Hello,

We integrate assembly lines, and one customer with many small-part variants wants to end hand loading at its plants. For this we need a flexible feeding cell with a four-axis SCARA arm: loose parts go in at one end, and leave one by one on a belt. We expect to take 20 cells a year.

The parts measure 7 to 10 mm where they can be gripped and weigh up to 100 g. We want 8 a minute, set down within 0.1 mm, and a change of part without a change of feeder hardware. Old parts must come out without anyone reaching into the guarded area. The bulk store should take 8 litres, up to 12 kg, and be refilled while the cell runs. For later tools, the arm must carry 5 kg at its tool flange, gripper included.

The outgoing belt runs from front to rear, its top 1,164 mm above the floor and its centreline 240 mm outside the frame's left side. Our picker takes the parts near its rear end. Our interlocked fence closes the left and rear sides. Please guard the front and right to ISO 13857. There must be an emergency stop at the front and one at the screen, and neither may make the gripper drop its part.

The space is 1.85 m long, 0.95 m deep and 2.25 m high. The cell goes in by pallet truck and may weigh 400 kg. The hall is dry and heated, with 230 V single phase, 1,500 W for the cell, and air at 6 bar. The screen has a VESA 100 mount.

We know you as a builder of special machines. Moulds and press dies are out at this number, and your fitters work with hand tools.

Regards

# The design

**What the brief fixes**

Eight parts a minute leave 7.5 s for each, which is easy for a SCARA. The harder demands are the change of part without new hardware, the 5 kg at the flange, and a belt centreline 240 mm outside the frame. The arm must reach from inside the guard to that belt. Its load cases are 5 kg at full stretch and a full-speed run into an end stop.

**Feeding parts that nobody has tooled for**

A bowl feeder sorts with tracks cut for one part, so each variant would need a new bowl. A vibrating plate copes with variants, but needs a gate or a tilt to empty. I choose a flat belt that runs both ways. A hopper shakes parts onto it, a plate under it knocks them apart, and a camera finds those that lie well. To change parts, the belt runs on and sheds the old ones down 40° run-outs into a drawer at each end.

The belt is 176 mm wide, with a 164 mm lane between its guides. The knock plate moves at 0.7 m/s, which throws a part 0.7² / (2 × 9.81) = 25 mm high. The camera looks down from about 820 mm above the belt. A red backlight under the belt, its middle 58 mm to the right of the camera, shows outlines whatever the part's colour.

**Where the arm stands, and how long it is**

The shoulder stands 180 mm from the frame's left side and 390 mm from its front. The outgoing belt's middle is then 420 mm away and the middle of the pick window 218 mm. Two links of 225 mm reach 450 mm. Links of 200 mm would stop 20 mm short of the belt's middle. Links of 275 mm would reach it, but the elbow folds to 145°, so their inner limit would be 2 × 275 × cos 72.5° = 165 mm, and the lane's rear edge passes 128 mm from the shoulder. With 225 mm the limit is 135 mm, and only a strip up to 7 mm wide at the rear guide is lost.

A hanging arm would free the table, but would put its reactions into light roof rails that also carry the camera. A steel pedestal on the table keeps the two apart.

**Two joints with the cables inside**

An outside conduit would sweep through the camera's view and near the posts. I take the harness through the joints. Each has a frameless motor on a hollow shaft with a 17 mm bore. A 15 mm tube inside, fixed to the inner link, keeps the cables off the spinning shaft. A strain-wave reducer gives 51:1 without noticeable backlash, and its crossed-roller bearing carries the arm.

At full stretch the inertia about the shoulder is about 2.1 kg m²: 5 × 0.45² = 1.0 for the load, the rest for the arm, which is an estimate. The 400 W motor gives 1.27 × 51 × 0.8 = about 52 N m rated and 127 N m at peak. Without the rotor's own inertia, that peak brings the arm to 400°/s in about 0.12 s. The elbow has a 200 W motor, 25 N m rated and 73 N m at peak.

A run-in at 400°/s brings ½ × 2.1 × 7² = 51 J. A polyurethane ring 100 mm from the axis takes it in 5 mm, at 2 × 51 / 0.005 = 20 kN. It strikes a lug cast on the base. The motor's rotor, whose inertia counts 51² times here, adds to that energy and is still to be reckoned in.

**Lift and roll on one shaft**

A separate slide and screw would put two guides at the arm's end. One hollow 20 mm shaft with screw and spline grooves does both jobs, and the gripper's hoses run down its 14 mm bore. Two small motors turn its nuts by toothed belts.

The lift needs about 5.7 × 9.81 = 56 N to hold the load and the shaft. It has 125 N rated and 375 N at peak, over 200 mm. At 1,100 mm/s the nut turns 55 times a second and the motor, at 1.5:1, about 4,950 times a minute. A brake holds the screw's nut without power. The load can still try to screw the shaft down through it, with 56 × 0.02 / 2π = 0.18 N m, and only the friction of the roll drive resists that. The roll motor needs a holding brake too; it makes the motor longer, so the cover must rise there, as only 2 mm are free above the motor. How far it rises, and where the valve block on top of it then goes, is still to be worked out. The roll motor gives 2.1 N m after 15:1.

**Gripping over the guides**

The guides stand 65 mm high, so 70 mm fingers keep the gripper's body above them; only its jaws dip about 6 mm between them. The rubber pads open to 12 mm and close to 6. An air piston of 201 mm² at 6 bar gives 120 N, or 60 N a jaw. At the pads' lever of 69 mm that is 4.1 N m, against the 5 N m that the jaw guides bear. Such force suits firm parts; soft ones need less pressure.

**Hands out, parts in**

The hopper is filled outside the side pane. A sloping baffle in it leaves a 20 mm slot, 130 mm outside the pane's inner face; ISO 13857 asks for 120 mm. Above 20 mm of slot it asks for 850 mm, so the baffle must be welded in with no wider gap. The hopper's bridge hangs to 20 mm above the belt, so purged parts pass but no arm does. Each drawer has a coded switch that trips within 15 mm of travel.

The volume above and behind the baffle is about 9.7 litres: 294 × 212 × 131 mm, plus the wedge over the slope.

**Frame and outgoing belt**

A welded frame would need new holes for each site's brackets. Slotted aluminium profile takes them anywhere: mostly 90 mm square for the base and 45 mm for the tower. A 12 mm aluminium plate makes the table. The outgoing belt hangs on two outriggers. Its drive pulls 4.5 / 0.025 = 180 N, against about 15 N of friction under a 50 N load.

**Making twenty a year**

- Profiles are sawn, then drilled or tapped where they are bolted.
- Metal plates and sheets are laser-cut and, where needed, folded; the polycarbonate panes are routed. The feeder is stainless and welded; the control cases are coated steel.
- The arm's base and two links are sand-cast in A356, with 1.5° draft, then milled at their joint faces. Milling them from solid would waste most of each block.
- Housings, shafts and rollers are turned. Each joint housing has all its inner seats cut in one chucking, because the air gap is only 0.5 mm.
- The arm's cover and nose cone are printed in nylon, so they need no mould.
- Motors, reducers, screw shaft, gripper, vibrator, camera and controls are bought.

**Wires, air and stopping**

Mains goes through an isolator, a breaker and two contactors to four amplifiers. A 24 V, 40 A supply feeds the rest through separate fuses. Both stop buttons and both drawer switches lie in series. They drop the contactors and dump the air. The gripper's valve stays where it was, and a non-return valve holds its pressure.

**Building and servicing**

The lower deck slides down the legs, the control cases are set on it, and the upper deck, table and pedestal follow. Each joint drive is built on the bench and enters as one unit. The feeder is welded, fitted with its rollers and belt, and bolted down whole. Hopper, most of the tower, outgoing belt and panes come last. Hatches in the inner link open both joints. Both flat belts are spliced in place, so a new one needs a hot press on site.

**Check against the brief**

- Part size, 7 to 10 mm: met, 6 to 12 mm.
- Eight a minute: met on motion times. The planned sequence takes 5.9 s, about ten a minute; camera time and the limit on acceleration may add 1.6 s together, which is to be tested.
- Set-down within 0.1 mm: to be tested.
- Change of part and purging: met in layout; odd shapes are to be tested.
- Store: met, 9.7 litres, refilled from outside the pane; floor and vibrator are laid out for 150 N, about 15 kg.
- 5 kg at the flange: met by the drives; missed for holding it up without power, which takes the roll motor's brake. Its side swing on the spline nut is to be tested. This gripper holds about 7 kg at rest (2 × 0.7 × 51 N, with some 15% of each jaw's 60 N lost to friction), so a heavy part needs gentle moves.
- Outgoing belt: met, 1,164 mm high and 240 mm out. It runs to the rear, where a stop holds each part 140 mm before the frame's edge.
- ISO 13857: met at the hopper slot; the other gaps are to be measured on the first cell. Left of the frame an aluminium plate closes the 390 mm that the tower leaves open at the front. The way under it to the belt's top is 1,164 − 120 = 1,044 mm, and 850 mm are asked for. Behind the tower a pane closes the right for 150 mm, to the frame's rear. Both places are met only if the customer's fence comes within 10 mm of these two edges: can it? Two ways in are still missed. The base is open under the table, so a hand put in at the front gets round the left leg, out and up to the belt's middle in 2 × 90 + 240 + (1,164 − 780) = 804 mm; a sheet between the left legs must close it. And the lift's shaft rises to 1,437 + 300 + 50 = 1,787 mm, for which a guard 2,000 mm high must stand 600 mm off. Ours stand nearer, and the pane behind the tower ends at 1,957 mm. All must rise to 2,200 mm, which needs no distance and fits the space.
- Emergency stops: met, one at the front and one under the screen. How long the grip lasts is to be tested.
- Space: met with the drawers shut and the arm kept within the cell's outline, at about 1.65 × 0.85 × 2.02 m. A drawer pulled right out, or the arm stretched to the rear, makes the depth 0.96 m, just over the limit. May a drawer stand out that far while it is emptied?
- Mass: not shown yet. The estimate is 363 kg, which leaves 37 kg for its own error and for the parts still missing from the model; these must be added up, and the first cell weighed. A pallet truck's forks have 155 mm under the lower deck.
- Power: open, even for steady running. 750 W of arm motors and 16 A at 24 V make about 1,130 W before losses, so drives and supply must reach 1,130 / 1,500 = 75% efficiency; the draw from the mains is to be measured. Short peaks can pass 1,500 W, so the motion processor must limit the arm's acceleration to stay below, which costs some cycle time.
- Screen: met, VESA 100.

Some weak spots stay open. The front pane, 380 mm from the shoulder, and several posts stand inside the arm's reach, so only the controller's zones keep the arm off them. Over the lane's front edge its nose, 49 mm in radius, comes within 380 − 292 − 49 = 39 mm of that pane, too close to stop from 7 × 0.45 = 3 m/s. So the panes in reach, and the plate left of the frame, must catch the arm. Steel brackets hold the panes, as moulded clips could break; all must pass a full-speed blow with 5 kg before release. The lift can also run 61 mm past the point where the fingers touch the feeder's belt, so the controller must limit its travel there. A full-speed run-in spoils the stop's ring and loads the six M8 screws under the base to about 170 MPa in shear from the twist alone; M6 screws would take 170 × 36.6 / 20.1 = 310 MPa. The arm's tilt comes on top, and the rotor's share loads the shoulder's reducer, so whether screws and reducer hold is to be tested; ring and screws are changed afterwards. The left and rear sides depend wholly on the customer's fence. Its interlock has no place in our stop circuit yet, and must be wired into both channels. Where it runs along the frame's rear, it stands within the arm's reach, which ends 390 + 450 + 49 − 780 = 109 mm behind the frame; there it must bear the same blow as the panes.

You won't find the roll motor's brake, the higher cover, the higher guards, the sheet on the base's left side and the connection for the fence's interlock in the model below yet. All must be in before I release it.

design.py (build123d, millimetres) builds the pieces and their assembly, and ends with product, the parts list, where each made piece names the folder of its shop programs. Its other words: bodies: what moves as one, the first standing still; joins: how the copies of a body hold; joints: a tree, each at 0 in the pose drawn; stops: copies that meet at the end of a range; couples: gears, screws, belts and cables; cables: drawn only; order: each copy with the way it comes from, and how far; show: about six seconds of the product at work; bends: pressed aside as the other moves; carries: the load of its use; yearly: how many are made in a year; spec: the ratings, loads, sizes and flows of such a product; drives: what moves each axis; tools: tool points with their payload; unit: two parts of one bought reducer or screw. Part 1 of 7:

FILE: design.py
"""Flexible feeding cell: a four-axis SCARA picks small parts off a shaking belt and sets them on a conveyor."""

import math
from collections import defaultdict
from contextlib import contextmanager
from functools import cache

from build123d import *


# ---------------------------------------------------------------- standard sizes
PITCH = {3: 0.5, 4: 0.7, 5: 0.8, 6: 1.0, 8: 1.25, 10: 1.5, 12: 1.75, 16: 2.0}  # ISO metric coarse
CLEAR = {3: 3.4, 4: 4.5, 5: 5.5, 6: 6.6, 8: 9.0, 10: 11.0}  # ISO 273 medium
CAP_HEAD = {3: 5.5, 4: 7.0, 5: 8.5, 6: 10.0, 8: 13.0, 10: 16.0}  # ISO 4762
BUTTON_HEAD = {3: 5.7, 4: 7.6, 5: 9.5, 6: 10.5, 8: 14.0, 10: 17.5}  # ISO 7380
SUNK_HEAD = 2.24  # ISO 10642, times the diameter
INSERT_HOLE, INSERT_LENGTH = 5.0, 6.0  # M4 heat-set insert
FINE_PITCH = 1.0  # M12 x 1 panel parts
CLINCH_HOLE, CLINCH_BODY, CLINCH_SHANK, CLINCH_HEIGHT = {4: 5.4, 5: 6.4}, {4: 7.9, 5: 8.7}, 0.9, 2.0  # self-clinching nuts
DOG_D, DOG_LENGTH = 3.5, 2.5  # ISO 4028 M5
EDGE_BREAK = 0.3  # on the cut edges that a hand meets, where a piece is too large to tumble

# Slotted profile: 45 mm grid, 10 mm slot
GRID, PROFILE_EDGE, PROFILE_WALL = 45.0, 3.0, 2.4
HALF = GRID / 2
SLOT_MOUTH, SLOT_LIP, SLOT_WIDTH, SLOT_SHOULDER, SLOT_DEPTH, SLOT_FLOOR = 10.2, 4.5, 20.0, 9.9, 13.5, 12.8
CORE_BOLT, CORE_THREAD, KEY_HOLE = 10, 25.0, 7.5
CORNER_VOID, WEB_HALF, HUB_HALF = 7.6, 3.0, 12.5
GUSSET_LEG, GUSSET_WIDTH, GUSSET_FLANGE, GUSSET_RIB, GUSSET_HOLE = 58.0, 42.0, 6.0, 4.0, 34.0
NUT_WIDTH, NUT_LENGTH, NUT_HEIGHT, NUT_NECK = 9.8, 19.0, 5.0, 3.0

# ---------------------------------------------------------------- base frame
WIDTH, DEPTH, BEAM = 1200.0, 780.0, 2 * GRID
LEG_BOTTOM, FRAME_TOP, LOWER_TOP = 95.0, 870.0, 250.0
TABLE_THICK = 12.0
TABLE = FRAME_TOP + TABLE_THICK
FOOT_THREAD, FOOT_DEPTH, FOOT_PAD = 16, 60.0, 80.0
WIDE_CROSS_X, CROSS_X = 307.5, (745.0, 1065.0)
WIDE_SLOTS = (WIDE_CROSS_X - HALF, WIDE_CROSS_X + HALF)
COLUMN_Y = 100.0
TABLE_SCREWS = [(x, y) for x in (300, 850) for y in (HALF, DEPTH - HALF)] + [(HALF, 300), (WIDTH - HALF, 250)]
TABLE_PORTS, PORT_D = [(390, 345), (390, 440), (690, 360), (560, 385)], 44.0  # cable ways
TRUNK_D, TABLE_EARTH = 11.0, (470.0, 280.0)
SHELF_THICK, SHELF_INSET = 2.0, 50.0
SHELF_SCREWS = [(x, y) for x in (200, 600, 1000) for y in (BEAM - HALF, DEPTH - BEAM + HALF)]
ANCHOR_THICK, ANCHOR_WIDTH, ANCHOR_HOLES, ANCHOR_HOLE = 5.0, 42.0, (224.0, 274.0), 11.0
CLIP_X = 555.0
ANCHOR_LINE = [(2.5, 292), (2.5, 172), (28, 100), (58, 100)]  # out from the leg, height

# ---------------------------------------------------------------- tower
TOWER_WIDTH, TOWER_DEPTH, TOWER_TOP = 650.0, 630.0, 2005.0
SIDE_X, MID_Y, REAR_Y, REAR_LEFT_X = TOWER_WIDTH - HALF, 422.5, TOWER_DEPTH - HALF, 75.5
ROOF_Z = TOWER_TOP - HALF
PANE_THICK, PANE_GAP, BRACKET_WIDTH, BRACKET_HOLE, BRACKET_THICK, BRACKET_LENGTH = 6.0, 3.0, 25.0, 16.0, 4.0, 30.0
PANE_TOP, PANE_WASHER = TOWER_TOP - GRID - PANE_GAP, (6.4, 18.0, 1.6)  # ISO 7093 M6
# Each pane: clear width between its posts, lower edge, heights of the brackets on its first and second post
FRONT_PANE = (TOWER_WIDTH - 3 * GRID, 1006.0, (1150, 1740), (1150, 1740))
SIDE_PANE = (MID_Y - HALF - GRID, 1344.0, (1400, 1627), (1412, 1745))
NARROW_PANE = (REAR_Y - MID_Y - GRID, TABLE + PANE_GAP, (1250,), (950, 1584, 1837))
FEEDER_PANE = (SIDE_PANE[0], 889.0, (945,), (945, 1280))
REAR_PANE = (DEPTH - TOWER_DEPTH, TABLE + PANE_GAP, (950, 1280, 1610, 1930), ())  # behind the tower, on one post
PANE_LEG, PANE_PLAY = (950.0, 898.0), 5.0  # the front pane's leg over its gusset; round the feeder
FILLER, FILLER_Z, FILLER_SCREWS = (20.0, 15.0, 320.0), 1170.0, 250.0
CAMERA_X, CAMERA_SCREWS, CAMERA_TRAVEL = 180.0, 50.0, 40.0
BAR_THICK, BAR_WIDTH, BAR_END = 8.0, 80.0, 14.0
LIGHT_X, LIGHT_Y, LIGHT_SCREWS, LIGHT_ARM = 315.0, 350.0, 110.0, 40.0
DIMMER_Z, RESET_Z = 1880.0, 1390.0

# ---------------------------------------------------------------- monitor stand
STAND_TOP, MONITOR_X, MONITOR_Z, VESA, VESA_PLATE, VESA_THICK, VESA_SLOT_PITCH = 1150.0, 917.5, 1425.0, 100.0, 120.0, 5.0, 70.0
HOOD_X, HOOD_WIDTH, HOOD_HEIGHT, HOOD_LENGTH, HOOD_FOOT, HOOD_SCREWS = 1063.0, 74.0, 82.0, 200.0, 22.0, (60.0, 140.0)
STATION, STATION_SCREWS, STATION_Z = (68.0, 68.0, 50.0), 84.0, 1215.0  # the control station's emergency stop, under the screen
DUCT_X, DUCT_Y, DUCT_LENGTH, DUCT_SCREWS = 740.0, 480.0, 410.0, (30.0, 380.0)

# ---------------------------------------------------------------- controls
SHEET = 2.0
CASE_LIP, LID_INSET, WELD_GAP = 22.0, 60.0, 0.2
CABINET, CABINET_AT = (800.0, 500.0, 205.0), (610.0, 480.0)  # width, height, depth; middle and back wall
CABINET_FEET = [(x - CABINET_AT[0], z) for x in (WIDE_SLOTS[0], CROSS_X[0]) for z in (40.0, 165.0)]
CABINET_PORTS, PORT_CABLES = [(x, -150.0) for x in range(-60, 260, 40)] + [(140, 215.0)], (8, 7, 7, 6, 6, 10, 7, 7, 3)
DIN_LENGTH, DIN_SCREWS, DIN_Y = 720.0, 680.0, 40.0  # EN 60715 rail
GROMMET_HOLE, ISOLATOR_SCREWS, CABINET_EARTH, CASE_EARTH = 20.0, 124.0, (-340.0, -120.0), (-150.0, 60.0)
FILTER, FILTER_WINDOW, FILTER_SCREWS, FILTER_PITCH = (124.0, 124.0, 14.0), 104.0, 140.0, 280.0  # the cabinet's air inlet and outlet
RACK_X, RACK_Y, RACK_TOP, RACK_FOOT = (720.0, 1090.0), (116.0, 446.0), 285.0, 26.0
CASE, CASE_AT = (352.0, 320.0, 148.0), (906.0, 268.0)
CASE_FEET = [(x, z) for x in (-140, 140) for z in (30.0, 120.0)]
MODULE_X, MODULE_Y, MODULE_SCREWS = (-110.0, -55.0, 0.0, 55.0, 110.0), 30.0, 166.0
PLUG_WINDOW, PLUG_Y, PLUG_SCREWS = (70.0, 130.0), -50.0, 150.0
FAN_Y, FAN_SCREWS, VENT = 20.0, 71.5, (60.0, 5.0, 10.0, 6)  # slot length, width, pitch, count
COMPUTER_AT, COMPUTER_SCREWS = (888.0, 360.0), 314.0
AIR_PLATE, AIR_PLATE_AT, AIR_UNIT_SCREWS, AIR_PLATE_SCREW_Y = (208.0, 136.0, 4.0), (314.0, 708.0), 180.0, -56.0
FLIP_PORT, THROTTLE_LENGTH = (-28.0, -58.0, 36.0), 26.0  # under the air unit
JUNCTION_Z, FEED_CONTROL_X = 535.0, 575.0
BATTERY_BOX, BATTERY_SCREWS, BATTERY_Z = (40.0, 70.0, 28.0), 86.0, 520.0
HOLDER_X, HOLDER_LENGTH, HOLDER_SCREWS = 268.0, 216.0, 150.0
HOLDER_LINE = [(1, 818), (1, 773), (66, 773), (66, 788)]  # out from the rail, height
HOLDER_TABS, HOLDER_LOBE, HOLDER_PLAY = (32.0, 18.0), (-70.0, 72.0, 20.0), 1.0  # heights at the left and right end; middle, width and rise of the front lip's lobe
STOP_X, HAND_UNIT = -56.0, (232.0, 56.0, 60.0)

# ---------------------------------------------------------------- feeder
FEED_Y, FEED_WIDTH, WALL_THICK = 180.0, 220.0, 3.0
FEED_INSIDE = FEED_WIDTH - 2 * WALL_THICK
FEED_START, FEED_END, END_RADIUS = 30.0, 1043.0, 53.0
WALL_BOTTOM, WALL_HEIGHT = 1005.0, 135.0
SOLE_X, SOLE_WIDTH = (80.0, 1080.0), 260.0
SOLE_SCREWS = [(x, FEED_Y + side * 121) for x in (90, 635, 1070) for side in (-1, 1)]
SOLE_TOP = TABLE + WALL_THICK
STANDS = {"Long": (100.0, 460.0, 70.0), "Short": (710.0, 350.0, 250.0)}  # left side, width, handle from the left side
STAND_LUG = (20.0, 10.0)  # each side of a stand reaches up behind the front wall, and is welded to it
DRAWER_THICK, DRAWER_PLAY, DRAWER_HEIGHT, HANDLE_SCREWS, HANDLE_Z = 1.5, 1.0, 116.0, 100.0, 60.0
CATCH_D, CATCH_PLAY = 20.0, 0.2  # magnetic catch behind each drawer
GUARD_SWITCH, GUARD_SWITCH_X, GUARD_SWITCH_SCREWS = (36.0, 26.0, 13.0), 130.0, 22.0  # it reads the drawer's coded magnet through the stand's wall
SLIDE, SLIDE_BACK, SLIDE_SCREWS, SLIDE_Y, SLIDE_Z = (200.0, 27.0, 10.0), 4.0, 128.0, -6.0, 70.0  # ball slides beside each drawer
ROLLER_D, JOURNAL_D, COLLAR_D, COLLAR, FLAT_DEPTH, FLAT_LENGTH = 50.0, 12.0, 17.0, 1.0, 1.0, 18.0
CROWN = 0.3  # the outer quarters of a drum fall by this, which centres the belt
BEARING_SCREWS, BEARING_THICK, BEARING_BOSS, BEARING_FLANGE = 48.0, 16.0, 12.0, 6.0  # flange unit KFL001
NUT_PLATE, TAKE_UP, END_FLOAT = (13.0, 6.0), 16.0, 1.0
PULL_THICK, PULL_TAIL, PULL_THREAD, PULL_BAR = 8.0, 30.0, 22.5, 24.0  # an M5 screw draws each idler bearing by such a tail
PULL_BAR_GAP = 5.0  # behind the chute, so that the M5 x 45 screws don't bottom at the end of the take-up
IDLER_X, ROLLER_X, ROLLER_Z, FEED_BELT = 142.0, 1000.0, 1069.0, (176.0, 1.0)
FEED_ROLLER, FEED_JOURNALS = FEED_INSIDE - 2 * BEARING_THICK - END_FLOAT, (15.0, 37.5)
PULL_Y = FEED_INSIDE / 2 - BEARING_FLANGE - PULL_THICK / 2
FEED_FLANGE, FEED_MOTOR_SCREWS, FEED_PILOT, FEED_SHAFT = (90.0, 70.0, 8.0), (74.0, 40.0), (60.0, 3.0), 19.0
COUPLING, COUPLING_HUB, COUPLING_Z, CLAMP_SCREW = (33.0, 36.0), 13.0, 4.0, (11.0, 6.0)  # Oldham coupling; its clamp screws from the axis and from the ends
LANTERN, LANTERN_KEY_HOLE = COUPLING[1] + 2 * COUPLING_Z, 7.0
DECK_X, DECK_TOP, DECK_FLANGE, BED_X, BED_TOP, BED_FLANGE = (184.0, 426.0), 1051.0, 16.0, (430.0, 956.0), 1093.8, 18.0
BACKLIGHT_X, BACKLIGHT, DECK_SCREWS = 238.0, (120.0, 170.0), 50.0
FLIP_X, FLIP_PLATE, FLIP_SCREWS, FLIP_STROKE = 364.0, (120.0, 116.0, 8.0), 40.0, 8.0
FLIP_TOP, SERVICE_Z, SERVICE_HOLE = 1093.5, 1074.0, 12.0
SERVICE_X = (BACKLIGHT_X + 30, FLIP_X)
RUN_OUT, RUN_OUT_Z, CHUTE_X = 40.0, 1007.0, (71.0, 116.0)  # both ends of the belt shed parts into the drawers down this slope
GUARD_RADIUS, GUARD_TAIL = 49.0, 3.0
SILL_Z = 1007.0
GUIDE, GUIDE_EDGE, GUIDE_X, GUIDE_BOTTOM = (25.0, 65.0), 1.5, (34.0, 1024.0), 1096.0
GUIDE_TOP, LANE = GUIDE_BOTTOM + GUIDE[1], FEED_INSIDE - 2 * GUIDE[0]
GUIDE_SCREWS, LAST_GUIDE_SCREW, GUIDE_SCREW_Z = (100.0, 380.0, 640.0), (1003.0, 960.0), 1128.0  # the last one in the front and in the rear wall
HOPPER_DRIVE_X, BRIDGE_LENGTH, BRIDGE_SCREWS = 820.0, 240.0, (200.0, FEED_INSIDE - GUIDE[0])
BRIDGE_GAP = 20.0  # over the belt: purged parts pass, but no arm (ISO 13857)
BRIDGE_TOP = ROLLER_Z + ROLLER_D / 2 + FEED_BELT[1] + BRIDGE_GAP + WALL_THICK
VIBRATOR_SCREWS, MOUNT_D, MOUNT_HEIGHT = (160.0, 60.0), 20.0, 15.0
TROUGH_SCREWS, TROUGH_OFFSET = (120.0, 60.0), 20.0  # clear of the baffle
DOUBLER, DOUBLER_CORNER = (290.0, 160.0, 6.0), 10.0  # under the hopper's floor
HOPPER_X, HOPPER_WIDTH, HOPPER_FLOOR, HOPPER_HEIGHT, HOPPER_RIM = (400.0, 1066.0), 216.0, 1207.0, 133.0, 14.0
HOPPER_SLOPE, SHAKE_ANGLE, SHAKE = ((400.0, 15.0), (535.0, 128.0)), 20.0, 0.5
OUTLET, CHEEK_ANGLE, CHEEK_LAND = 140.0, 25.0, 0.3
BAFFLE_X, BAFFLE_GAP, BAFFLE_ANGLE, BAFFLE_LENGTH = 770.0, 20.0, 40.0, 170.0  # ISO 13857: 120 mm behind a slot of 20
END_FLANGE, END_SCREW_IN, END_SCREW_Z = 26.0, 16.0, (24.0, 115.0)
GATE_SCREW, GATE_SLOT, GATE_HEIGHT = (503.0, 40.0), 34.0, 56.0
SIGN_X, SIGN_Z, SIGN_LIP, SIGN_SCREWS, SIGN_SCREW_Z = (670.0, 968.0), (1012.0, 1203.0), 24.0, (686.0, 948.0), 1032.0

# ---------------------------------------------------------------- conveyor
OVERHANG, CONVEYOR_TOP = 390.0, 1160.0
CONVEYOR_Z = CONVEYOR_TOP - HALF
TRACK_X, CONVEYOR_Y, CONVEYOR_BELT = (-322.5, -157.5), (95.0, 665.0), (110.0, 1.5)
CONVEYOR_X = sum(TRACK_X) / 2
CONVEYOR_ROLLER, CONVEYOR_JOURNALS, AXLE_HOLES = 118.0, (62.0, 84.0), (14.0, 25.0)
HANGER_X, KEEL_TOP = -249.5, 979.0
LEFT_GUARD, GUARD_NOTCH, KEEL_WINDOW = (43.0, 120.0, 5.0), 300.0, 48.0  # right edge, lower edge and thickness; top of the notch for the floor bracket; round the keel's end cap
GUARD_POST_SCREWS = [(HALF, z) for z in (340, 590, 820, 930, 1300, 1630, 1960)]
GUARD_RAIL_SCREWS = [(x, CONVEYOR_Z) for x in (-375, -205, -60)]
SLIDER, SLIDER_SCREWS = (196.0, 500.0), 440.0
PULL_X = [x + side * (HALF + BEARING_FLANGE + PULL_THICK / 2) for x, side in zip(TRACK_X, (-1, 1))]
END_STOP, END_STOP_Y, END_STOP_GAP = (SLIDER[0], 35.0, 12.0), 640.0, 1.5  # the idler may sit 0.8 high or low
SENSOR, SENSOR_SCREWS, SENSOR_TRAVEL, BEAM_HIGH = (32.0, 9.0, 9.0), 20.0, 2.0, 2.5  # on the end stop; its beam lies so high above the belt
BELT_TOP = CONVEYOR_Z + ROLLER_D / 2 + CONVEYOR_BELT[1] - CONVEYOR_TOP
SENSOR_AT = (TRACK_X[0] - CONVEYOR_X, BELT_TOP + BEAM_HIGH)
WORM_NECK = 45.0
DRIVE_Z, DRIVE_PLATE_THICK, DRIVE_SCREWS, DRIVE_HOLE, DRIVE_SLOT_Y, SHIELD_SCREWS = 1030.0, 5.0, 44.0, 20.0, (62.0, 102.0), 92.0
DRIVE_PLATE = [(-56, -42), (120, -42), (120, 128), (46, 128), (46, 80), (-56, 80)]  # about the gearmotor's shaft
DRIVE_TEETH, SHIELD, SHIELD_WALL = 20, (74.0, 170.0, 38.0), 2.5

# ---------------------------------------------------------------- arm: axes
SHOULDER, LINK = (180.0, 390.0), 225.0
SHOULDER_POSE, ELBOW_POSE, SHOULDER_MIDDLE = -111.0, 112.0, -63.0
SHOULDER_SWING, ELBOW_SWING, LIFT_RANGE = 155.0, 145.0, (-150.0, 50.0)
BASE_Z, INNER_Z, OUTER_Z = 1150.0, 1380.0, 1437.0

# Pedestal
PLATE, PEDESTAL_TUBE, PEDESTAL_WALL, PEDESTAL_VENT = 12.0, 100.0, 5.0, 30.0
FOOT_PLATE, FOOT_BOLTS, DOWEL, DOWEL_Y = 160.0, 130.0, 6.0, 71.0
PEDESTAL_BOLTS = [(x - SHOULDER[0], y) for x in (BEAM - HALF, WIDE_SLOTS[0]) for y in (-60, 60)]
PEDESTAL_MARGIN = 16.0
PEDESTAL_LENGTH = BASE_Z - TABLE - 3 * PLATE

# Joint cartridge, z from the housing's flange toward the output
SHOULDER_JOINT = dict(ring=110.0, ring_circle=100.0, ring_screw=4, output=86.0, output_circle=74.0, output_screw=5, wave=60.0, length=68.0)
ELBOW_JOINT = dict(ring=90.0, ring_circle=83.0, ring_screw=3, output=70.0, output_circle=61.0, output_screw=4, wave=48.0, length=50.0)
BOLTS, RING_BOLTS, FLANGE, SPIGOT, RING_TOP, OUTPUT_FACE, WAVE_Z = 8, 12, 8.0, 2.0, 24.0, 33.0, (11.0, 28.0)
HOUSING_D, STATOR_D, STATOR_SEAT, STATOR_Z, AIR_GAP_D = 76.0, 60.0, 54.0, -12.0, 36.0
FRONT_BEARING, REAR_BEARING, BEARING_Z = (25.0, 37.0, 7.0), (20.0, 32.0, 7.0), -6.0  # 6805, 6804
MOTOR_SEAL, NOSE_SEAL, SEAL_Z = (25.0, 32.0, 4.0), (20.0, 26.0, 4.0), 3.0
SHAFT_BORE, WAVE_SEAT, SHAFT_COLLAR, ROTOR_SEAT, ROTOR_Z, SHAFT_NOSE, SHAFT_TAIL = 17.0, 24.0, 28.0, 23.0, -14.0, 37.0, 27.0
KEY, KEY_LENGTH, KEY_DEPTH = 3.0, 12.0, 1.8  # DIN 6885 A
CAP_THICK, CAP_SPIGOT, CAP_BORE, CAP_CIRCLE, ENCODER_SCREWS, LEAD_R, LEAD_HOLE = 9.0, 3.0, 26.0, 68.0, 54.0, 25.5, 6.0
RETAINER, RETAINER_CIRCLE = (33.0, 53.0, 3.0), 45.0
TUBE_D, TUBE_WALL, TUBE_TAIL, TUBE_PLAY = 15.0, 0.5, 32.0, 0.3
HARNESS_BORE, BUSH_FLANGE, BUSH_LENGTH = 13.0, (18.0, 1.5), 6.0
CANOPY_Z, NECK_D, NECK_TOP, LEG_D, TIE_WIDTH = (19.0, 24.0), 16.0, 29.0, 10.5, 3.6  # harness guide, from the motor cap
STATOR_PLUG, STATOR_PLUG_Z = (7.0, 12.0), (7.0, 25.5)
WASHER_ROOM, WASHER_SET = 1.5, 0.2
LEAD_IN, SEAT_FIT, DOWEL_FIT, DOWEL_PLAY, PUSH_FIT, SLIP = 0.5, 0.01, 0.02, 0.03, 0.02, 0.04

# Base: radius and height of its outside and of its core
BASE_HEIGHT, BASE_SEAT = 227.0, 199.0
BASE_OUTSIDE = [(64, 0), (61, 40), (56.5, 110), (55, 160), (57, 184), (65, 202), (76, 215)]
BASE_CORE = [(43, 0), (43, 15), (54, 27), (49, 110), (48, 170), (36, 184), (36, 201), (53, 201), (53, 227)]
BASE_CIRCLE, BOX_FACE, BOX_HALF, BOX_Z, BOX_ROUND = 106.0, 72.0, 40.0, (18.0, 198.0), 10.0
WINDOW, PANEL, PANEL_SCREWS, SOCKET_Z, SOCKET_WINDOW, SOCKET_SCREWS = (50.0, 140.0), (74.0, 168.0, 3.0), (63.0, 120.0), 112.0, (32.0, 82.0), 106.0
# Hard stops: a polyurethane ring on a steel pin under each arm meets the lug at the base's back, or the inner arm's side; the axes are mastered on them.
# With 5 kg at full speed the shoulder's ring takes 51 J in 5 mm (20 kN) and the elbow's 22 J in 6 mm (7 kN); a ring is changed after such a run-in
STOP_PIN, STOP_BUFFER, STOP_DROP, STOP_CLEAR = 20.0, 44.0, 29.0, 3.0  # the ring ends so far under its arm, and begins so far under it
INNER_STOP, INNER_STOP_ANGLE, INNER_OVERRUN, STOP_DOWEL, STOP_PIN_FIT, STOP_BOSS = 100.0, -22.0, 1.0, 70.0, 0.04, 40.0
OUTER_STOP, STOP_SCREW, STOP_FLANGE = 150.0, 10, (34.0, 2.5)
STOP_LUG_HEIGHT, STOP_LUG_Y, STOP_Z = 24.0, (50.0, 108.0), 212.0
CAST_DRAFT, CORE_ROUND = 1.5, 3.0

# Inner arm
INNER_HEIGHT, INNER_R, INNER_EDGE, INNER_WALL = 54.0, (62.0, 58.0), 4.0, 6.0
PILOT, WEB, RIM, HATCH, PAD_R = 2.0, 12.0, 14.0, 86.0, 60.0
HARNESS_HIGH, TIE_X, TIE_SCREW, TIE_FOOT = 33.0, 32.0, (17.0, 12.0), 2.0
BASE_EARTH, INNER_EARTH, OUTER_EARTH, MOTOR_EARTH = (29.0, -12.0), (-19.0, 0.0), (-45.0, -3.0), (41.0, -43.0)
HARNESS_FALL = 2 * HARNESS_HIGH - INNER_HEIGHT
LID_D, LID_THICK, LID_CIRCLE, SEAL_POCKET = 106.0, 3.0, 96.0, 5.0

# Outer arm, z from its underside
OUTER_HEIGHT, OUTER_R, FLOOR, OUTER_SEAT = 40.0, (55.0, 49.0), 8.0, 28.0
BAY_START, BAY_R, BAY_CORNER = 54.0, (30.0, 35.0), 14.0
NUT_D, NUT_FLANGE, NUT_FLANGE_THICK, NUT_CIRCLE, NUT_HUB, HUB_CIRCLE = 56.0, 72.0, 6.0, 64.0, 40.0, 30.0  # size 2020 screw-spline set
NUT_RING_R, NUT_RING_THICK, NOSE_CIRCLE, NUT_RING_ANGLES, CONE_ANGLES = 45.0, 6.0, 41.5, (40, 110, 250, 320), (0, 80, 280)
RING_DOWEL, RING_DOWEL_R, RING_DOWEL_ANGLES, PULLEY_PILOT = (5.0, 12.0), 40.5, (60, 300), (23.0, 3.0)
LIFT_X, ROLL_X, MOTOR_PLATE, MOTOR_SLOTS, MOTOR_TRAVEL, MOTOR_PILOT, MOTOR_CIRCLE = 75.0, 137.0, (50.0, 88.0, 5.0), (30.0, 76.0), 3.0, 30.0, 46.0
BELT_PITCH, BELT_WIDTH, BELT_THICK, PULLEY_WIDTH, ROLL_Z, LIFT_Z = 3.0, 9.0, 1.3, 12.0, 10.0, 25.0
LIFT_TEETH, ROLL_TEETH, LEAD = (32, 48), (20, 60), 20.0
COVER_SCREWS = [(x, side * y) for x, y in ((106, 46), (172, 44)) for side in (-1, 1)]
SINK_D, SINK_DEPTH, BOSS_D, BOSS_HEIGHT = 8.0, 16.0, 10.0, 14.0
BOARD, BOARD_SCREWS, BOARD_X, BOARD_POSTS = (38.0, 60.0, 1.6), 48.0, 178.0, (10.0, 50.0)
BOARD_PLUGS = [(x, y) for x in (-14.5, 14.5) for y in (-12.0, 12.0)]

# Cover, in slanted sections: height at the elbow, slope, rear end, front end, rear and front radius
COVER_WALL, ROOF_SLOPE, SEAM = 3.0, 7.5, 1.0
COVER_ROWS = [(0, 0, -55, 274, 55, 49), (14, 0.5, -55, 274, 55, 49), (28, 1.25, -54.5, 273.5, 54.5, 48.5), (42, 2.25, -51.5, 272.5, 52.5, 47.5),
              (56, 3.5, -47.5, 270, 50, 46.5), (72, 4.75, -45, 265.5, 48, 45), (88, 6, -44, 258, 47, 43), (102, 7, -43.5, 245, 46, 41),
              (113, ROOF_SLOPE, -43, 228, 45, 39), (122, ROOF_SLOPE, -42, 211, 43, 36), (127, ROOF_SLOPE, -39, 198, 39, 32), (129, ROOF_SLOPE, -35, 189, 34, 27)]
QUILL_HOLE, ROOF_WINDOW = 26.0, (44.0, 34.0)
TOP_PANEL, TOP_PANEL_X, TOP_PANEL_SCREWS = (54.0, 58.0, 4.0), -6.0, 46.0
USER_SOCKET, AIR_PORT, BRAKE_BUTTON = (3.0, 8.0), (-21.0, 0.0), (3.0, -9.0)
VALVE_X, VALVE_SCREWS, VALVE_PLUG, VALVE_WIDTH, VALVE_HEIGHT = 96.0, 100.0, 134.0, 36.0, 18.0
VALVE_PORTS = [(62.0, 0.0), (157.0, -7.0), (157.0, 7.0), (100.0, 0.0)]  # supply, open, shut, exhaust
INNER_PLUG, BUTTON_PLUG, PLUG_OUTLET = (15.0, 20.0), (10.0, 8.0), -14.0  # under the top panel
STRAP, STRAP_X, STRAP_SLACK = (7.6, 1.3), 125.0, 0.4
CONE = [(47.5, 0), (46.5, -14), (41, -34), (35, -52), (29, -61), (20, -61), (20, -75)]
CONE_FLOOR, CONE_FLOOR_R = 8.0, 31.5  # it bears the blow of the lift's upper stop

# Quill and tool, z from the underside of the outer arm
QUILL_D, QUILL_BORE, QUILL_Z, GROOVE = 20.0, 14.0, (-152.0, 300.0), (3.0, 1.0)
SCREW_NUT_LENGTH, SPLINE_NUT_LENGTH, BUMPER, OVERTRAVEL = 48.0, 62.0, (21.0, 32.0, 8.0), 0.5
BUMPER_Z = LIFT_Z + PULLEY_WIDTH + SCREW_NUT_LENGTH
STOP_WASHER, STOP_WASHER_Z = (21.0, 37.0, 3.0), BUMPER_Z + BUMPER[2]  # ISO 7089 M20: spreads the collar's blow over the whole bumper
STOP_COLLAR, STOP_NECK, STOP_COLLAR_Z = (34.0, 10.0), 24.0, STOP_WASHER_Z + STOP_WASHER[2] + OVERTRAVEL - LIFT_RANGE[0]
STOP_LENGTH, STOP_SET_Z = QUILL_Z[1] - STOP_COLLAR_Z, QUILL_Z[1] - STOP_COLLAR[1] / 2
TOOL_DISC, TOOL_HUB, TOOL_SEAT, TOOL_SCREWS, TOOL_SET_Z = (58.0, 6.0), (34.0, 21.0), 3.0, 44.0, 14.0
TOOL_PILOT, TOOL_DOWEL, TOOL_DOWEL_AT, NIPPLE_PITCH, NIPPLE_HEIGHT = (18.0, 1.5), (3.0, 8.0), (19.5, 7.5), 6.4, 9.0
GRIPPER, GRIPPER_HEIGHT, JAW_OUT, JAW_DROP, JAW_STROKE, FINGER_THICK = (64.0, 32.0), 28.0, 15.0, 10.0, 3.0, 8.0
JAW_GUIDE = (48.0, 8.0, 10.0)  # a jaw's 60 N at its pad make 4.1 N m, and load the rollers at its ends with 86 N
FINGER_LENGTH = GUIDE_TOP - GUIDE_BOTTOM + 5  # keeps the gripper above the feeder's guides
FINGER_FACE, FINGER_PAD, FINGER_PAD_THICK = -8.0, 12.0, 1.0  # the tip's inner face, and the rubber on it
FINGER = [(0, -1), (6, -1), (6, -14), (-2, -24), (-5, -FINGER_LENGTH), (FINGER_FACE, -FINGER_LENGTH), (FINGER_FACE, -JAW_DROP), (0, -JAW_DROP)]  # from the jaw's outer top edge; its ledge lies under the jaw

UP, DOWN, LEFT, RIGHT, FRONT, BACK = (0, 0, 1), (0, 0, -1), (-1, 0, 0), (1, 0, 0), (0, -1, 0), (0, 1, 0)
STANDING, HANGING = (Align.CENTER, Align.CENTER, Align.MIN), (Align.CENTER, Align.CENTER, Align.MAX)
CUT = Mode.SUBTRACT


# ================================================================ features
def spot(point, z=UP, x=None):
    """A place at point whose z axis points along z."""
    return Plane(origin=point, x_dir=x, z_dir=z).location


def circle_of(diameter, count, z=0.0, start=0.0):
    return [polar(diameter / 2, start + k * 360 / count, z) for k in range(count)]


def ring_bolts(joint, z):
    return circle_of(joint["ring_circle"], RING_BOLTS, z, 180 / RING_BOLTS)


def polar(radius, angle, z=0.0, x=0.0):
    return (x + radius * math.cos(math.radians(angle)), radius * math.sin(math.radians(angle)), z)


def corners_of(across, along, z=0.0, x=0.0):
    return [(x + i * across / 2, j * along / 2, z) for i in (-1, 1) for j in (-1, 1)]


def pair(pitch, z=0.0, along_y=False):
    return [(0, side * pitch / 2, z) if along_y else (side * pitch / 2, 0, z) for side in (-1, 1)]


def block(x0, x1, y0, y1, z0, z1, mode=Mode.ADD):
    with Locations((x0, y0, z0)):
        Box(x1 - x0, y1 - y0, z1 - z0, align=Align.MIN, mode=mode)


def disc(d, z0, z1, x=0.0, y=0.0, mode=Mode.ADD):
    with Locations((x, y, min(z0, z1))):
        Cylinder(d / 2, abs(z1 - z0), align=STANDING, mode=mode)


def studs(d, length, spots):
    with Locations(*spots):
        Cylinder(d / 2, length, align=STANDING)


def drilled(d, depth, spots):
    """Holes that go in against the z axis of each spot."""
    with Locations(*spots):
        Cylinder(d / 2, depth, align=HANGING, mode=CUT)


def tapped(d, depth, spots):
    """Blind threads, with the core hole three pitches deeper."""
    drilled(d, depth, spots)
    drilled(round(d - PITCH[d], 1), depth + 3 * PITCH[d], spots)


def clinch_holes(d, thick, spots):
    drilled(CLINCH_HOLE[d], thick, spots)


def countersunk(d, depth, spots):
    with Locations(*spots):
        Cone(CLEAR[d] / 2, SUNK_HEAD * d / 2, (SUNK_HEAD * d - CLEAR[d]) / 2, align=HANGING, mode=CUT)
    drilled(CLEAR[d], depth, spots)


def facing(points, way):
    return [spot(point, way) for point in points]


def outline(points, plane=Plane.XY, corner=0.0):
    with BuildSketch(plane) as sketch:
        with BuildLine():
            Polyline(*points, close=True)
        make_face()
        if corner:
            fillet(sketch.vertices(), corner)
    return sketch.sketch


def turned(points, mode=Mode.ADD):
    """Revolves the outline of (radius, z) points about z."""
    revolve(outline(points, Plane.XZ), Axis.Z, mode=mode)


def stepped(*steps):
    """(diameter, from z, to z) lengths as the (radius, z) points of a turned outline."""
    return [(d / 2, z) for d, *ends in steps for z in ends]


def lead_in(part, *rims, size=LEAD_IN):
    """Chamfers the round edges of those (diameter, z)."""
    rounds = part.edges().filter_by(GeomType.CIRCLE)
    chamfer([e for e in rounds if any(abs(e.radius - d / 2) < 0.1 and abs(e.arc_center.Z - z) < 0.01 for d, z in rims)], size)


def break_edges(sheet, thick, size, only=lambda edge: True):
    """The cut edges of a sheet, on both sides, as its blank leaves the brushing machine; with a size of 0 they stay as the laser cuts them."""
    if size:
        cuts = ShapeList(face for face in sheet.faces() if face.area < thick / 2 * face.outer_wire().length)
        chamfer([e for e in cuts.edges() if e.length > 2 * thick and not e.is_closed and only(e)], size)


def egg(rear, front, rear_r, front_r, plane=Plane.XY):
    """Two round ends, which reach to x = rear and x = front, and their common tangents."""
    a, b = rear + rear_r, front - front_r
    angle = math.degrees(math.acos((rear_r - front_r) / (b - a)))
    p, q = polar(rear_r, angle, x=a)[:2], polar(front_r, angle, x=b)[:2]
    with BuildSketch(plane) as sketch:
        with BuildLine():
            ThreePointArc(p, (rear, 0), (p[0], -p[1]))
            Line((p[0], -p[1]), (q[0], -q[1]))
            ThreePointArc((q[0], -q[1]), (front, 0), q)
            Line(q, p)
        make_face()
    return sketch.sketch


def bends_of(points, radius):
    """A line through points with round corners, of that radius where there is room, or of those radii: each bend's start, middle and end, with their headings."""
    points = [Vector(p) for p in points]
    ways = [(b - a).normalized() for a, b in zip(points, points[1:])]
    slopes = [0, *(math.tan(math.radians(u.get_angle(v)) / 2) for u, v in zip(ways, ways[1:])), 0]
    room = [(b - a).length / max(s + t, 1e-9) for a, b, s, t in zip(points, points[1:], slopes, slopes[1:])]
    bends = []
    for corner, u, v, slope, before, after in zip(points[1:], ways, ways[1:], slopes[1:], room, room[1:]):
        if slope < 1e-3:
            bends.append([(corner, u)])
            continue
        r = radius[len(bends)] if isinstance(radius, list) else min(radius, before, after)
        middle = corner + (v - u).normalized() * r * (math.hypot(1, slope) - 1)
        bends.append([(corner - u * r * slope, u), (middle, (u + v).normalized()), (corner + v * r * slope, v)])
    return [[(points[0], ways[0])], *bends, [(points[-1], ways[-1])]]


def folded(points, thick, plane, inside=None):
    """Section of a bent sheet whose middle runs through points; the inside radii are one thickness unless given."""
    bends = bends_of(points, [r + thick / 2 for r in inside] if inside else 1.5 * thick)
    sides = [[[p + Vector(-way.Y, way.X) * side * thick / 2 for p, way in bend] for bend in bends] for side in (1, -1)]
    with BuildSketch(plane) as sketch:
        with BuildLine():
            for side in sides:
                for before, bend in zip(side, side[1:]):
                    if (bend[0] - before[-1]).length > 1e-6:
                        Line(before[-1], bend[0])
                    if len(bend) == 3:
                        ThreePointArc(*bend)
            for end in (0, -1):
                Line(sides[0][end][0], sides[1][end][0])
        make_face()
    return sketch.sketch


def channel(width, height, thick):
    """Middle line of a U with these outside sizes, standing on 0; a negative height hangs."""
    x, floor = (width - thick) / 2, math.copysign(thick / 2, height)
    return [(-x, height), (-x, floor), (x, floor), (x, height)]


def slots(length, width, points, plane=Plane.XY, angle=0.0):
    """Slots whose screws can move by length."""
    with BuildSketch(plane) as sketch:
        with Locations(*[p[:2] for p in points]):
            SlotCenterToCenter(length, width, rotation=angle)
    return sketch.sketch


def rounded(width, height, corner, plane=Plane.XY, at=(0, 0)):
    with BuildSketch(plane) as sketch:
        with Locations(at):
            RectangleRounded(width, height, corner)
    return sketch.sketch


# ================================================================ slotted profiles
def cores_of(across, along):
    return [((i - (across - 1) / 2) * GRID, (j - (along - 1) / 2) * GRID) for i in range(across) for j in range(along)]


@cache
def profile_section(across, along):
    """The extruded section of across x along grid squares: slots, cores for M10 and voids."""
    half_slot = [(SLOT_MOUTH / 2, 1), (SLOT_MOUTH / 2, -SLOT_LIP), (SLOT_WIDTH / 2, -SLOT_LIP), (SLOT_WIDTH / 2, -SLOT_SHOULDER), (SLOT_FLOOR / 2, -SLOT_DEPTH)]
    near, far = HALF - SLOT_WIDTH / 2 - PROFILE_WALL, HALF - SLOT_FLOOR / 2 - PROFILE_WALL
    half_void = [(near, -PROFILE_WALL), (near, -SLOT_SHOULDER - 1), (far, -SLOT_DEPTH - 1)]
    if across == along == 2:
        half_void += [(far, far + WEB_HALF - GRID), (HUB_HALF - WEB_HALF, HUB_HALF - GRID)]
    else:
        half_void += [(far, -HALF + PROFILE_WALL / 2)]
    whole = lambda half: [(-x, y) for x, y in half] + half[::-1]
    inset = 2 * PROFILE_WALL + CORNER_VOID
    with BuildSketch() as section:
        RectangleRounded(across * GRID, along * GRID, PROFILE_EDGE)
        for turn, count, out in ((0, across, along), (90, along, across), (180, across, along), (270, along, across)):
            side = Rot(0, 0, turn) * Pos(0, out * HALF)
            with Locations(*[side * Pos(x, 0) for x, _ in cores_of(count, 1)]):
                Polygon(*whole(half_slot), align=None, mode=CUT)
            if count == 2:
                with Locations(side):
                    Polygon(*whole(half_void), align=None, mode=CUT)
        with GridLocations(across * GRID - inset, along * GRID - inset, 2, 2):
            Rectangle(CORNER_VOID, CORNER_VOID, mode=CUT)
        with Locations(*cores_of(across, along)):
            Circle((CORE_BOLT - PITCH[CORE_BOLT]) / 2, mode=CUT)
        if across == along == 2:
            Circle((FOOT_THREAD - PITCH[FOOT_THREAD]) / 2, mode=CUT)
    return section.sketch


def bolt_cores(across, along):
    """The cores that take central bolts: the upper row."""
    return [(x, y) for x, y in cores_of(across, along) if y >= 0]


def profile(across, along, length, start=False, end=False, through_x=(), through_y=(), bare=None):
    """A length of profile along z, its sawn ends brushed round the outside. bare: the end (0 or 1) that nothing covers, whose slots and voids are brushed too.
    start, end: tapped for central bolts. through_x, through_y: (offset, z) of the holes for their keys."""
    outside = lambda p: max(abs(p.X) - across * HALF, abs(p.Y) - along * HALF) > -PROFILE_EDGE / 2
    with BuildPart() as bar:
        extrude(profile_section(across, along), length)
        ends = bar.faces().filter_by(Plane.XY).sort_by(Axis.Z)
        chamfer([e for k, face in enumerate(ends) for e in face.edges() if outside(e.center()) or (k == bare and not e.is_closed)], EDGE_BREAK)
        if start:
            drilled(CORE_BOLT, CORE_THREAD, [spot((x, y, 0), DOWN) for x, y in bolt_cores(across, along)])
        if end:
            drilled(CORE_BOLT, CORE_THREAD, [(x, y, length) for x, y in bolt_cores(across, along)])
        if through_x:
            drilled(KEY_HOLE, across * GRID, [spot((across * HALF, y, z), RIGHT) for y, z in through_x])
        if through_y:
            drilled(KEY_HOLE, along * GRID, [spot((x, along * HALF, z), BACK) for x, z in through_y])
    return bar.part


def post_holes(*heights):
    return [(0, z - TABLE) for z in heights]


@cache
def make_leg():
    keys = [(side * HALF, top - HALF - LEG_BOTTOM) for side in (-1, 1) for top in (LOWER_TOP, FRAME_TOP)]
    with BuildPart() as leg:
        add(profile(2, 2, FRAME_TOP - LEG_BOTTOM, through_x=keys, through_y=keys, bare=0))
        drilled(FOOT_THREAD, FOOT_DEPTH, [spot((0, 0, 0), DOWN)])
    return leg.part


@cache
def make_long_rail():
    return profile(2, 2, WIDTH - 2 * BEAM, True, True, through_x=[(HALF, x - BEAM) for x in WIDE_SLOTS + CROSS_X])


@cache
def make_side_rail():
    return profile(2, 2, DEPTH - 2 * BEAM, True, True)


@cache
def make_wide_cross_member():
    return profile(2, 1, DEPTH - 2 * BEAM, True, True)


@cache
def make_cross_member():
    return profile(1, 1, DEPTH - 2 * BEAM, True, True)


def make_service_column():
    return profile(2, 1, FRAME_TOP - GRID - LOWER_TOP)


def make_front_left_post():
    return profile(1, 1, TOWER_TOP - TABLE, through_x=post_holes(CONVEYOR_Z, ROOF_Z))


def make_front_right_post():
    return profile(2, 1, TOWER_TOP - TABLE, through_x=post_holes(ROOF_Z), through_y=[(HALF, ROOF_Z - TABLE)])


def make_middle_post():
    return profile(1, 1, TOWER_TOP - TABLE, True, through_x=post_holes(STAND_TOP - HALF), through_y=post_holes(ROOF_Z))


def make_rear_right_post():
    return profile(1, 1, TOWER_TOP - TABLE, True, through_x=post_holes(ROOF_Z), through_y=post_holes(ROOF_Z))


def make_rear_left_post():
    return profile(1, 1, TOWER_TOP - TABLE, through_x=post_holes(ROOF_Z))


def make_front_roof_rail():
    return profile(1, 1, FRONT_PANE[0], True, True)


def make_side_roof_rail():
    return profile(1, 1, SIDE_PANE[0], True, True)


def make_short_roof_rail():
    return profile(1, 1, NARROW_PANE[0], end=True)


def make_rear_roof_rail():
    return profile(1, 1, SIDE_X - REAR_LEFT_X - GRID, True, True)


def make_stand_post():
    return profile(1, 1, STAND_TOP - TABLE, through_x=post_holes(STAND_TOP - HALF))


def make_stand_beam():
    return profile(1, 1, WIDTH - GRID - TOWER_WIDTH, True, True, through_y=[(0, MONITOR_X - TOWER_WIDTH)])


def make_monitor_post():
    return profile(1, 1, MONITOR_Z + VESA_PLATE / 2 - STAND_TOP, True, bare=1)


def make_conveyor_post():
    return profile(1, 1, CONVEYOR_TOP - TABLE, through_x=post_holes(CONVEYOR_Z))


@cache
def make_outrigger():
    with BuildPart() as bar:
        add(profile(1, 1, OVERHANG, end=True, through_x=[(0, x + OVERHANG) for x in TRACK_X], through_y=[(0, HANGER_X + OVERHANG)]))
        drilled(CLEAR[5], GRID, [spot((HALF, 0, x + OVERHANG), RIGHT) for x in PULL_X])
    return bar.part


@cache
def make_track_rail():
    with BuildPart() as rail:
        add(profile(1, 1, DEPTH - 2 * GRID, True, True))
        for d, y in zip(AXLE_HOLES, CONVEYOR_Y):
            drilled(d, GRID, [spot((HALF, 0, y - GRID), RIGHT)])
    return rail.part


@cache
def make_hanger():
    return profile(1, 1, CONVEYOR_TOP - GRID - KEEL_TOP, True, True)


def make_keel():
    return profile(1, 1, DEPTH, through_y=[(0, HALF), (0, DEPTH - HALF)])


# ================================================================ frame, tower and stand
# Gussets on the table: the foot of the post's face, and the way that this face looks
TABLE_GUSSETS = [((GRID, HALF), RIGHT), ((HALF, GRID), BACK), ((TOWER_WIDTH, HALF), RIGHT), ((REAR_LEFT_X + HALF, REAR_Y), RIGHT),
                 ((REAR_LEFT_X, TOWER_DEPTH), BACK), ((GRID, DEPTH - HALF), RIGHT), ((WIDTH - GRID, MID_Y), LEFT)]


def make_table_plate():
    top = lambda points: [(x, y, TABLE_THICK) for x, y in points]
    with BuildPart() as plate:
        extrude(rounded(WIDTH, DEPTH, PROFILE_EDGE, at=(WIDTH / 2, DEPTH / 2)), TABLE_THICK)
        countersunk(8, TABLE_THICK, top(TABLE_SCREWS))
        drilled(PORT_D, TABLE_THICK, top(TABLE_PORTS))
        drilled(CLEAR[10], TABLE_THICK, top([(SIDE_X, MID_Y), (SIDE_X, REAR_Y)]))
        drilled(CLEAR[8], TABLE_THICK, top((SHOULDER[0] + x, SHOULDER[1] + y) for x, y in PEDESTAL_BOLTS))
        drilled(8, TABLE_THICK, top((x + way[0] * GUSSET_HOLE, y + way[1] * GUSSET_HOLE) for (x, y), way in TABLE_GUSSETS))
        drilled(4, TABLE_THICK, top([TABLE_EARTH]))
        drilled(6, TABLE_THICK, top(SOLE_SCREWS + [(DUCT_X + x, DUCT_Y) for x in DUCT_SCREWS]))
    return plate.part


def make_shelf(edge=EDGE_BREAK):
    notch = BEAM + 2
    with BuildPart() as shelf:
        block(notch, WIDTH - notch, SHELF_INSET, DEPTH - SHELF_INSET, 0, SHELF_THICK)
        block(SHELF_INSET, WIDTH - SHELF_INSET, notch, DEPTH - notch, 0, SHELF_THICK)
        drilled(CLEAR[5], SHELF_THICK, [(x, y, SHELF_THICK) for x, y in SHELF_SCREWS])
        break_edges(shelf, SHELF_THICK, edge)
    return shelf.part


@cache
def make_floor_bracket():
    """Slides down its slot to the floor when the cell is anchored; z from its toe."""
    toe = ANCHOR_LINE[-1]
    with BuildPart() as bracket:
        extrude(folded([(x, z - toe[1]) for x, z in ANCHOR_LINE], ANCHOR_THICK, Plane.XZ), ANCHOR_WIDTH / 2, both=True)
        drilled(CLEAR[8], ANCHOR_THICK, [spot((ANCHOR_THICK, 0, z - toe[1]), RIGHT) for z in ANCHOR_HOLES])
        drilled(ANCHOR_HOLE, ANCHOR_THICK, [(toe[0] - ANCHOR_HOLE - 1, 0, ANCHOR_THICK / 2)])
    return bracket.part


def pane_holes(width, bottom, first, second):
    return [(BRACKET_HOLE, z - bottom) for z in first] + [(width - BRACKET_HOLE, z - bottom) for z in second]


@cache
def make_pane_bracket():
    """Its foot lies on a post's slot, which runs along x; its leg takes the pane's screw."""
    t, side = BRACKET_THICK, BRACKET_WIDTH / 2
    line = [(-side, t / 2), (side - t / 2, t / 2), (side - t / 2, BRACKET_HOLE + 12)]
    with BuildPart() as bracket:
        extrude(folded(line, t, Plane.YZ, [3.0]), BRACKET_LENGTH / 2, both=True)
        drilled(CLEAR[6], t, [(0, 0, t)])
        drilled(6, t, [spot((0, side, BRACKET_HOLE), BACK)])
    return bracket.part


def pane(sizes, edge):
    """x from the first post, y from the lower edge; its edge is given in x and the cell's heights."""
    with BuildPart() as sheet:
        extrude(outline([(x, z - sizes[1]) for x, z in edge], corner=PANE_THICK), PANE_THICK, dir=UP)
        drilled(CLEAR[6], PANE_THICK, [(x, y, PANE_THICK) for x, y in pane_holes(*sizes)])
    return sheet.part


def upper_edge(sizes, notch=0.0):
    """From the lower corner at the second post, over the top; the notch clears a gusset."""
    left, right = PANE_GAP, sizes[0] - PANE_GAP
    corner = [(left + notch, PANE_TOP), (left + notch, PANE_TOP - notch), (left, PANE_TOP - notch)] if notch else [(left, PANE_TOP)]
    return [(right, sizes[1]), (right, PANE_TOP), *corner]

def make_front_pane():
    """The drawer passes under it; its leg closes the way beside the drawer."""
    leg = STANDS["Long"][0] - GRID
    return pane(FRONT_PANE, [*upper_edge(FRONT_PANE, GUSSET_LEG), (PANE_GAP, PANE_LEG[0]), (leg, PANE_LEG[1]), (leg, FRONT_PANE[1])])


def make_side_pane():
    """Ends just above the hopper's rim and its baffle."""
    return pane(SIDE_PANE, [*upper_edge(SIDE_PANE), (PANE_GAP, SIDE_PANE[1])])


def make_narrow_pane():
    return pane(NARROW_PANE, [*upper_edge(NARROW_PANE, GUSSET_LEG), (PANE_GAP, NARROW_PANE[1])])


def make_rear_pane():
    """Closes the right side behind the tower, as far as the frame's rear"""
    return pane(REAR_PANE, [*upper_edge(REAR_PANE), (PANE_GAP, REAR_PANE[1])])


def make_feeder_pane():
    """Closes the tower's side behind the feeder, under it and under the hopper"""
    (width, bottom, _, _), top = FEEDER_PANE, SIDE_PANE[1] - PANE_GAP
    back, tip = FEED_Y - GRID + FEED_WIDTH / 2 + PANE_PLAY, FILLER[1] + PANE_GAP
    under_hopper, over_guides, under_walls = HOPPER_FLOOR - PANE_PLAY, GUIDE_TOP + PANE_GAP, WALL_BOTTOM - PANE_GAP
    return pane(FEEDER_PANE, [(PANE_GAP, bottom), (width - PANE_GAP, bottom), (width - PANE_GAP, top), (back + HOPPER_RIM, top), (back, top - 20), (back, under_hopper),
                              (tip, under_hopper), (tip, over_guides), (back, over_guides), (back, under_walls), (PANE_GAP, under_walls)])


def make_post_filler():
    """Narrows the slit between the front right post and the feeder to less than a hand"""
    width, thick, length = FILLER
    with BuildPart() as filler:
        Box(width, length, thick, align=STANDING)
        countersunk(5, thick, pair(FILLER_SCREWS, thick, True))
    return filler.part


def make_left_guard(edge=EDGE_BREAK):
    """Closes the front beside the frame. x from the frame's left side, y from its lower edge; a notch clears the floor bracket, and a window the keel's end"""
    right, bottom, thick = LEFT_GUARD
    keel, half = KEEL_TOP - HALF - bottom, KEEL_WINDOW / 2
    with BuildPart() as guard:
        block(-OVERHANG, right, 0, TOWER_TOP - bottom, 0, thick)
        block(0, GRID, -1, GUARD_NOTCH - bottom, -1, thick + 1, CUT)
        block(HANGER_X - half, HANGER_X + half, keel - half, keel + half, -1, thick + 1, CUT)
        drilled(CLEAR[6], thick, [(x, z - bottom, thick) for x, z in GUARD_POST_SCREWS + GUARD_RAIL_SCREWS])
        break_edges(guard, thick, edge)
    return guard.part


def make_camera_bar():
    """x from the camera, y as in the cell. The camera moves along its slots, the bar along the roof rails."""
    side, front, rear, arm = BAR_WIDTH / 2, HALF - BAR_END, REAR_Y + BAR_END, LIGHT_X - CAMERA_X
    tip, low, high = arm + LIGHT_SCREWS / 2 + BAR_END, LIGHT_Y - LIGHT_ARM / 2, LIGHT_Y + LIGHT_ARM / 2
    with BuildPart() as bar:
        extrude(outline([(-side, front), (side, front), (side, low), (tip, low), (tip, high), (side, high), (side, rear), (-side, rear)], corner=5), BAR_THICK)
        extrude(slots(CAMERA_TRAVEL, CLEAR[6], [(x, FEED_Y) for x, _, _ in pair(CAMERA_SCREWS)], angle=90), BAR_THICK, mode=CUT)
        drilled(CLEAR[8], BAR_THICK, [(0, y, BAR_THICK) for y in (HALF, REAR_Y)])
        drilled(CLEAR[6], BAR_THICK, [(arm + x, LIGHT_Y, BAR_THICK) for x, _, _ in pair(LIGHT_SCREWS)])
    return bar.part


def make_monitor_plate():
    with BuildPart() as plate:
        extrude(rounded(VESA_PLATE, VESA_PLATE, 4), VESA_THICK)
        drilled(CLEAR[4], VESA_THICK, corners_of(VESA, VESA, VESA_THICK))  # VESA 100
        countersunk(6, VESA_THICK, pair(VESA_SLOT_PITCH, VESA_THICK, True))
    return plate.part


def hat(width, height, foot, thick):
    """Middle line of a hat section with these outside sizes, its feet on 0."""
    x, low, high = (width - thick) / 2, thick / 2, height - thick / 2
    return [(-width / 2 - foot, low), (-x, low), (-x, high), (x, high), (x, low), (width / 2 + foot, low)]


HOOD_FEET = [(side * (HOOD_WIDTH / 2 + HOOD_FOOT - 9), HALF, SHEET) for side in (-1, 1)]


def make_supply_hood():
    with BuildPart() as hood:
        extrude(folded(hat(HOOD_WIDTH, HOOD_HEIGHT, HOOD_FOOT, SHEET), SHEET, Plane.XZ), -HOOD_LENGTH)
        drilled(CLEAR[5], SHEET, HOOD_FEET)
        drilled(CLEAR[4], SHEET, [(0, y, HOOD_HEIGHT) for y in HOOD_SCREWS])
    return hood.part


# ================================================================ control cases
def lid_screws(size, z):
    rows = size[1] - CASE_LIP - 6
    return corners_of(size[0] - 2 * LID_INSET, rows, z) + pair(rows, z, True) * (size == CABINET)


def folded_case(size, feet):
    """An open box folded from one blank: back wall on z = 0, lips at floor and roof for the lid; its walls meet edge to edge, and are welded there."""
    width, height, depth = size
    y, top = (height - SHEET) / 2, depth - SHEET / 2
    section = [(-y + CASE_LIP, top), (-y, top), (-y, SHEET / 2), (y, SHEET / 2), (y, top), (y - CASE_LIP, top)]
    with BuildPart() as case:
        extrude(folded(section, SHEET, Plane.YZ), width / 2 - 2 * SHEET, both=True)
        extrude(folded(channel(width, depth, SHEET), SHEET, Plane.XZ), height / 2 - 2 * SHEET, both=True)
        with Locations(*pair(height - SHEET, 2 * SHEET, True)):
            Box(width - 2 * (SHEET + WELD_GAP), SHEET, depth - 4 * SHEET, align=STANDING)
        with Locations(*pair(width - SHEET, 2 * SHEET)):
            Box(SHEET, height - 2 * (SHEET + WELD_GAP), depth - 2 * SHEET, align=STANDING)
        drilled(CLEAR[5] if size == CABINET else CLEAR[4], SHEET, [spot((x, -height / 2, z), FRONT) for x, z in feet])
    return case.part


def case_lid(size, edge):
    with BuildPart() as lid:
        extrude(rounded(size[0], size[1] - 2, 3), SHEET)
        drilled(CLEAR[4], SHEET, lid_screws(size, SHEET))
        break_edges(lid, SHEET, edge)
    return lid.part


# The cabinet opens to the rear, so that its own x runs against the cell's
CABINET_HOLES = [(-x, z) for x, z in CABINET_FEET]
ISOLATOR = spot((-CABINET[0] / 2, DIN_Y + 100, CABINET[2] / 2), LEFT, UP)
FILTERS = [spot((CABINET[0] / 2, y, CABINET[2] / 2), RIGHT, DOWN) for _, y, _ in pair(FILTER_PITCH, 0, True)]
PLUG_WALL = spot((-CASE[0] / 2, PLUG_Y, CASE[2] / 2), LEFT, UP)
FAN_WALL = spot((CASE[0] / 2, FAN_Y, CASE[2] / 2), RIGHT, DOWN)


def on(frame, points):
    return [frame * (p if isinstance(p, Location) else Pos(*p)) for p in points]


CABINET_NUTS = [*lid_screws(CABINET, CABINET[2]), *[(x, DIN_Y, SHEET) for x, _, _ in pair(DIN_SCREWS)], (*CABINET_EARTH, SHEET), *on(ISOLATOR, pair(ISOLATOR_SCREWS, 0, True)),
                *[nut for wall in FILTERS for nut in on(wall, pair(FILTER_SCREWS, 0, True))]]
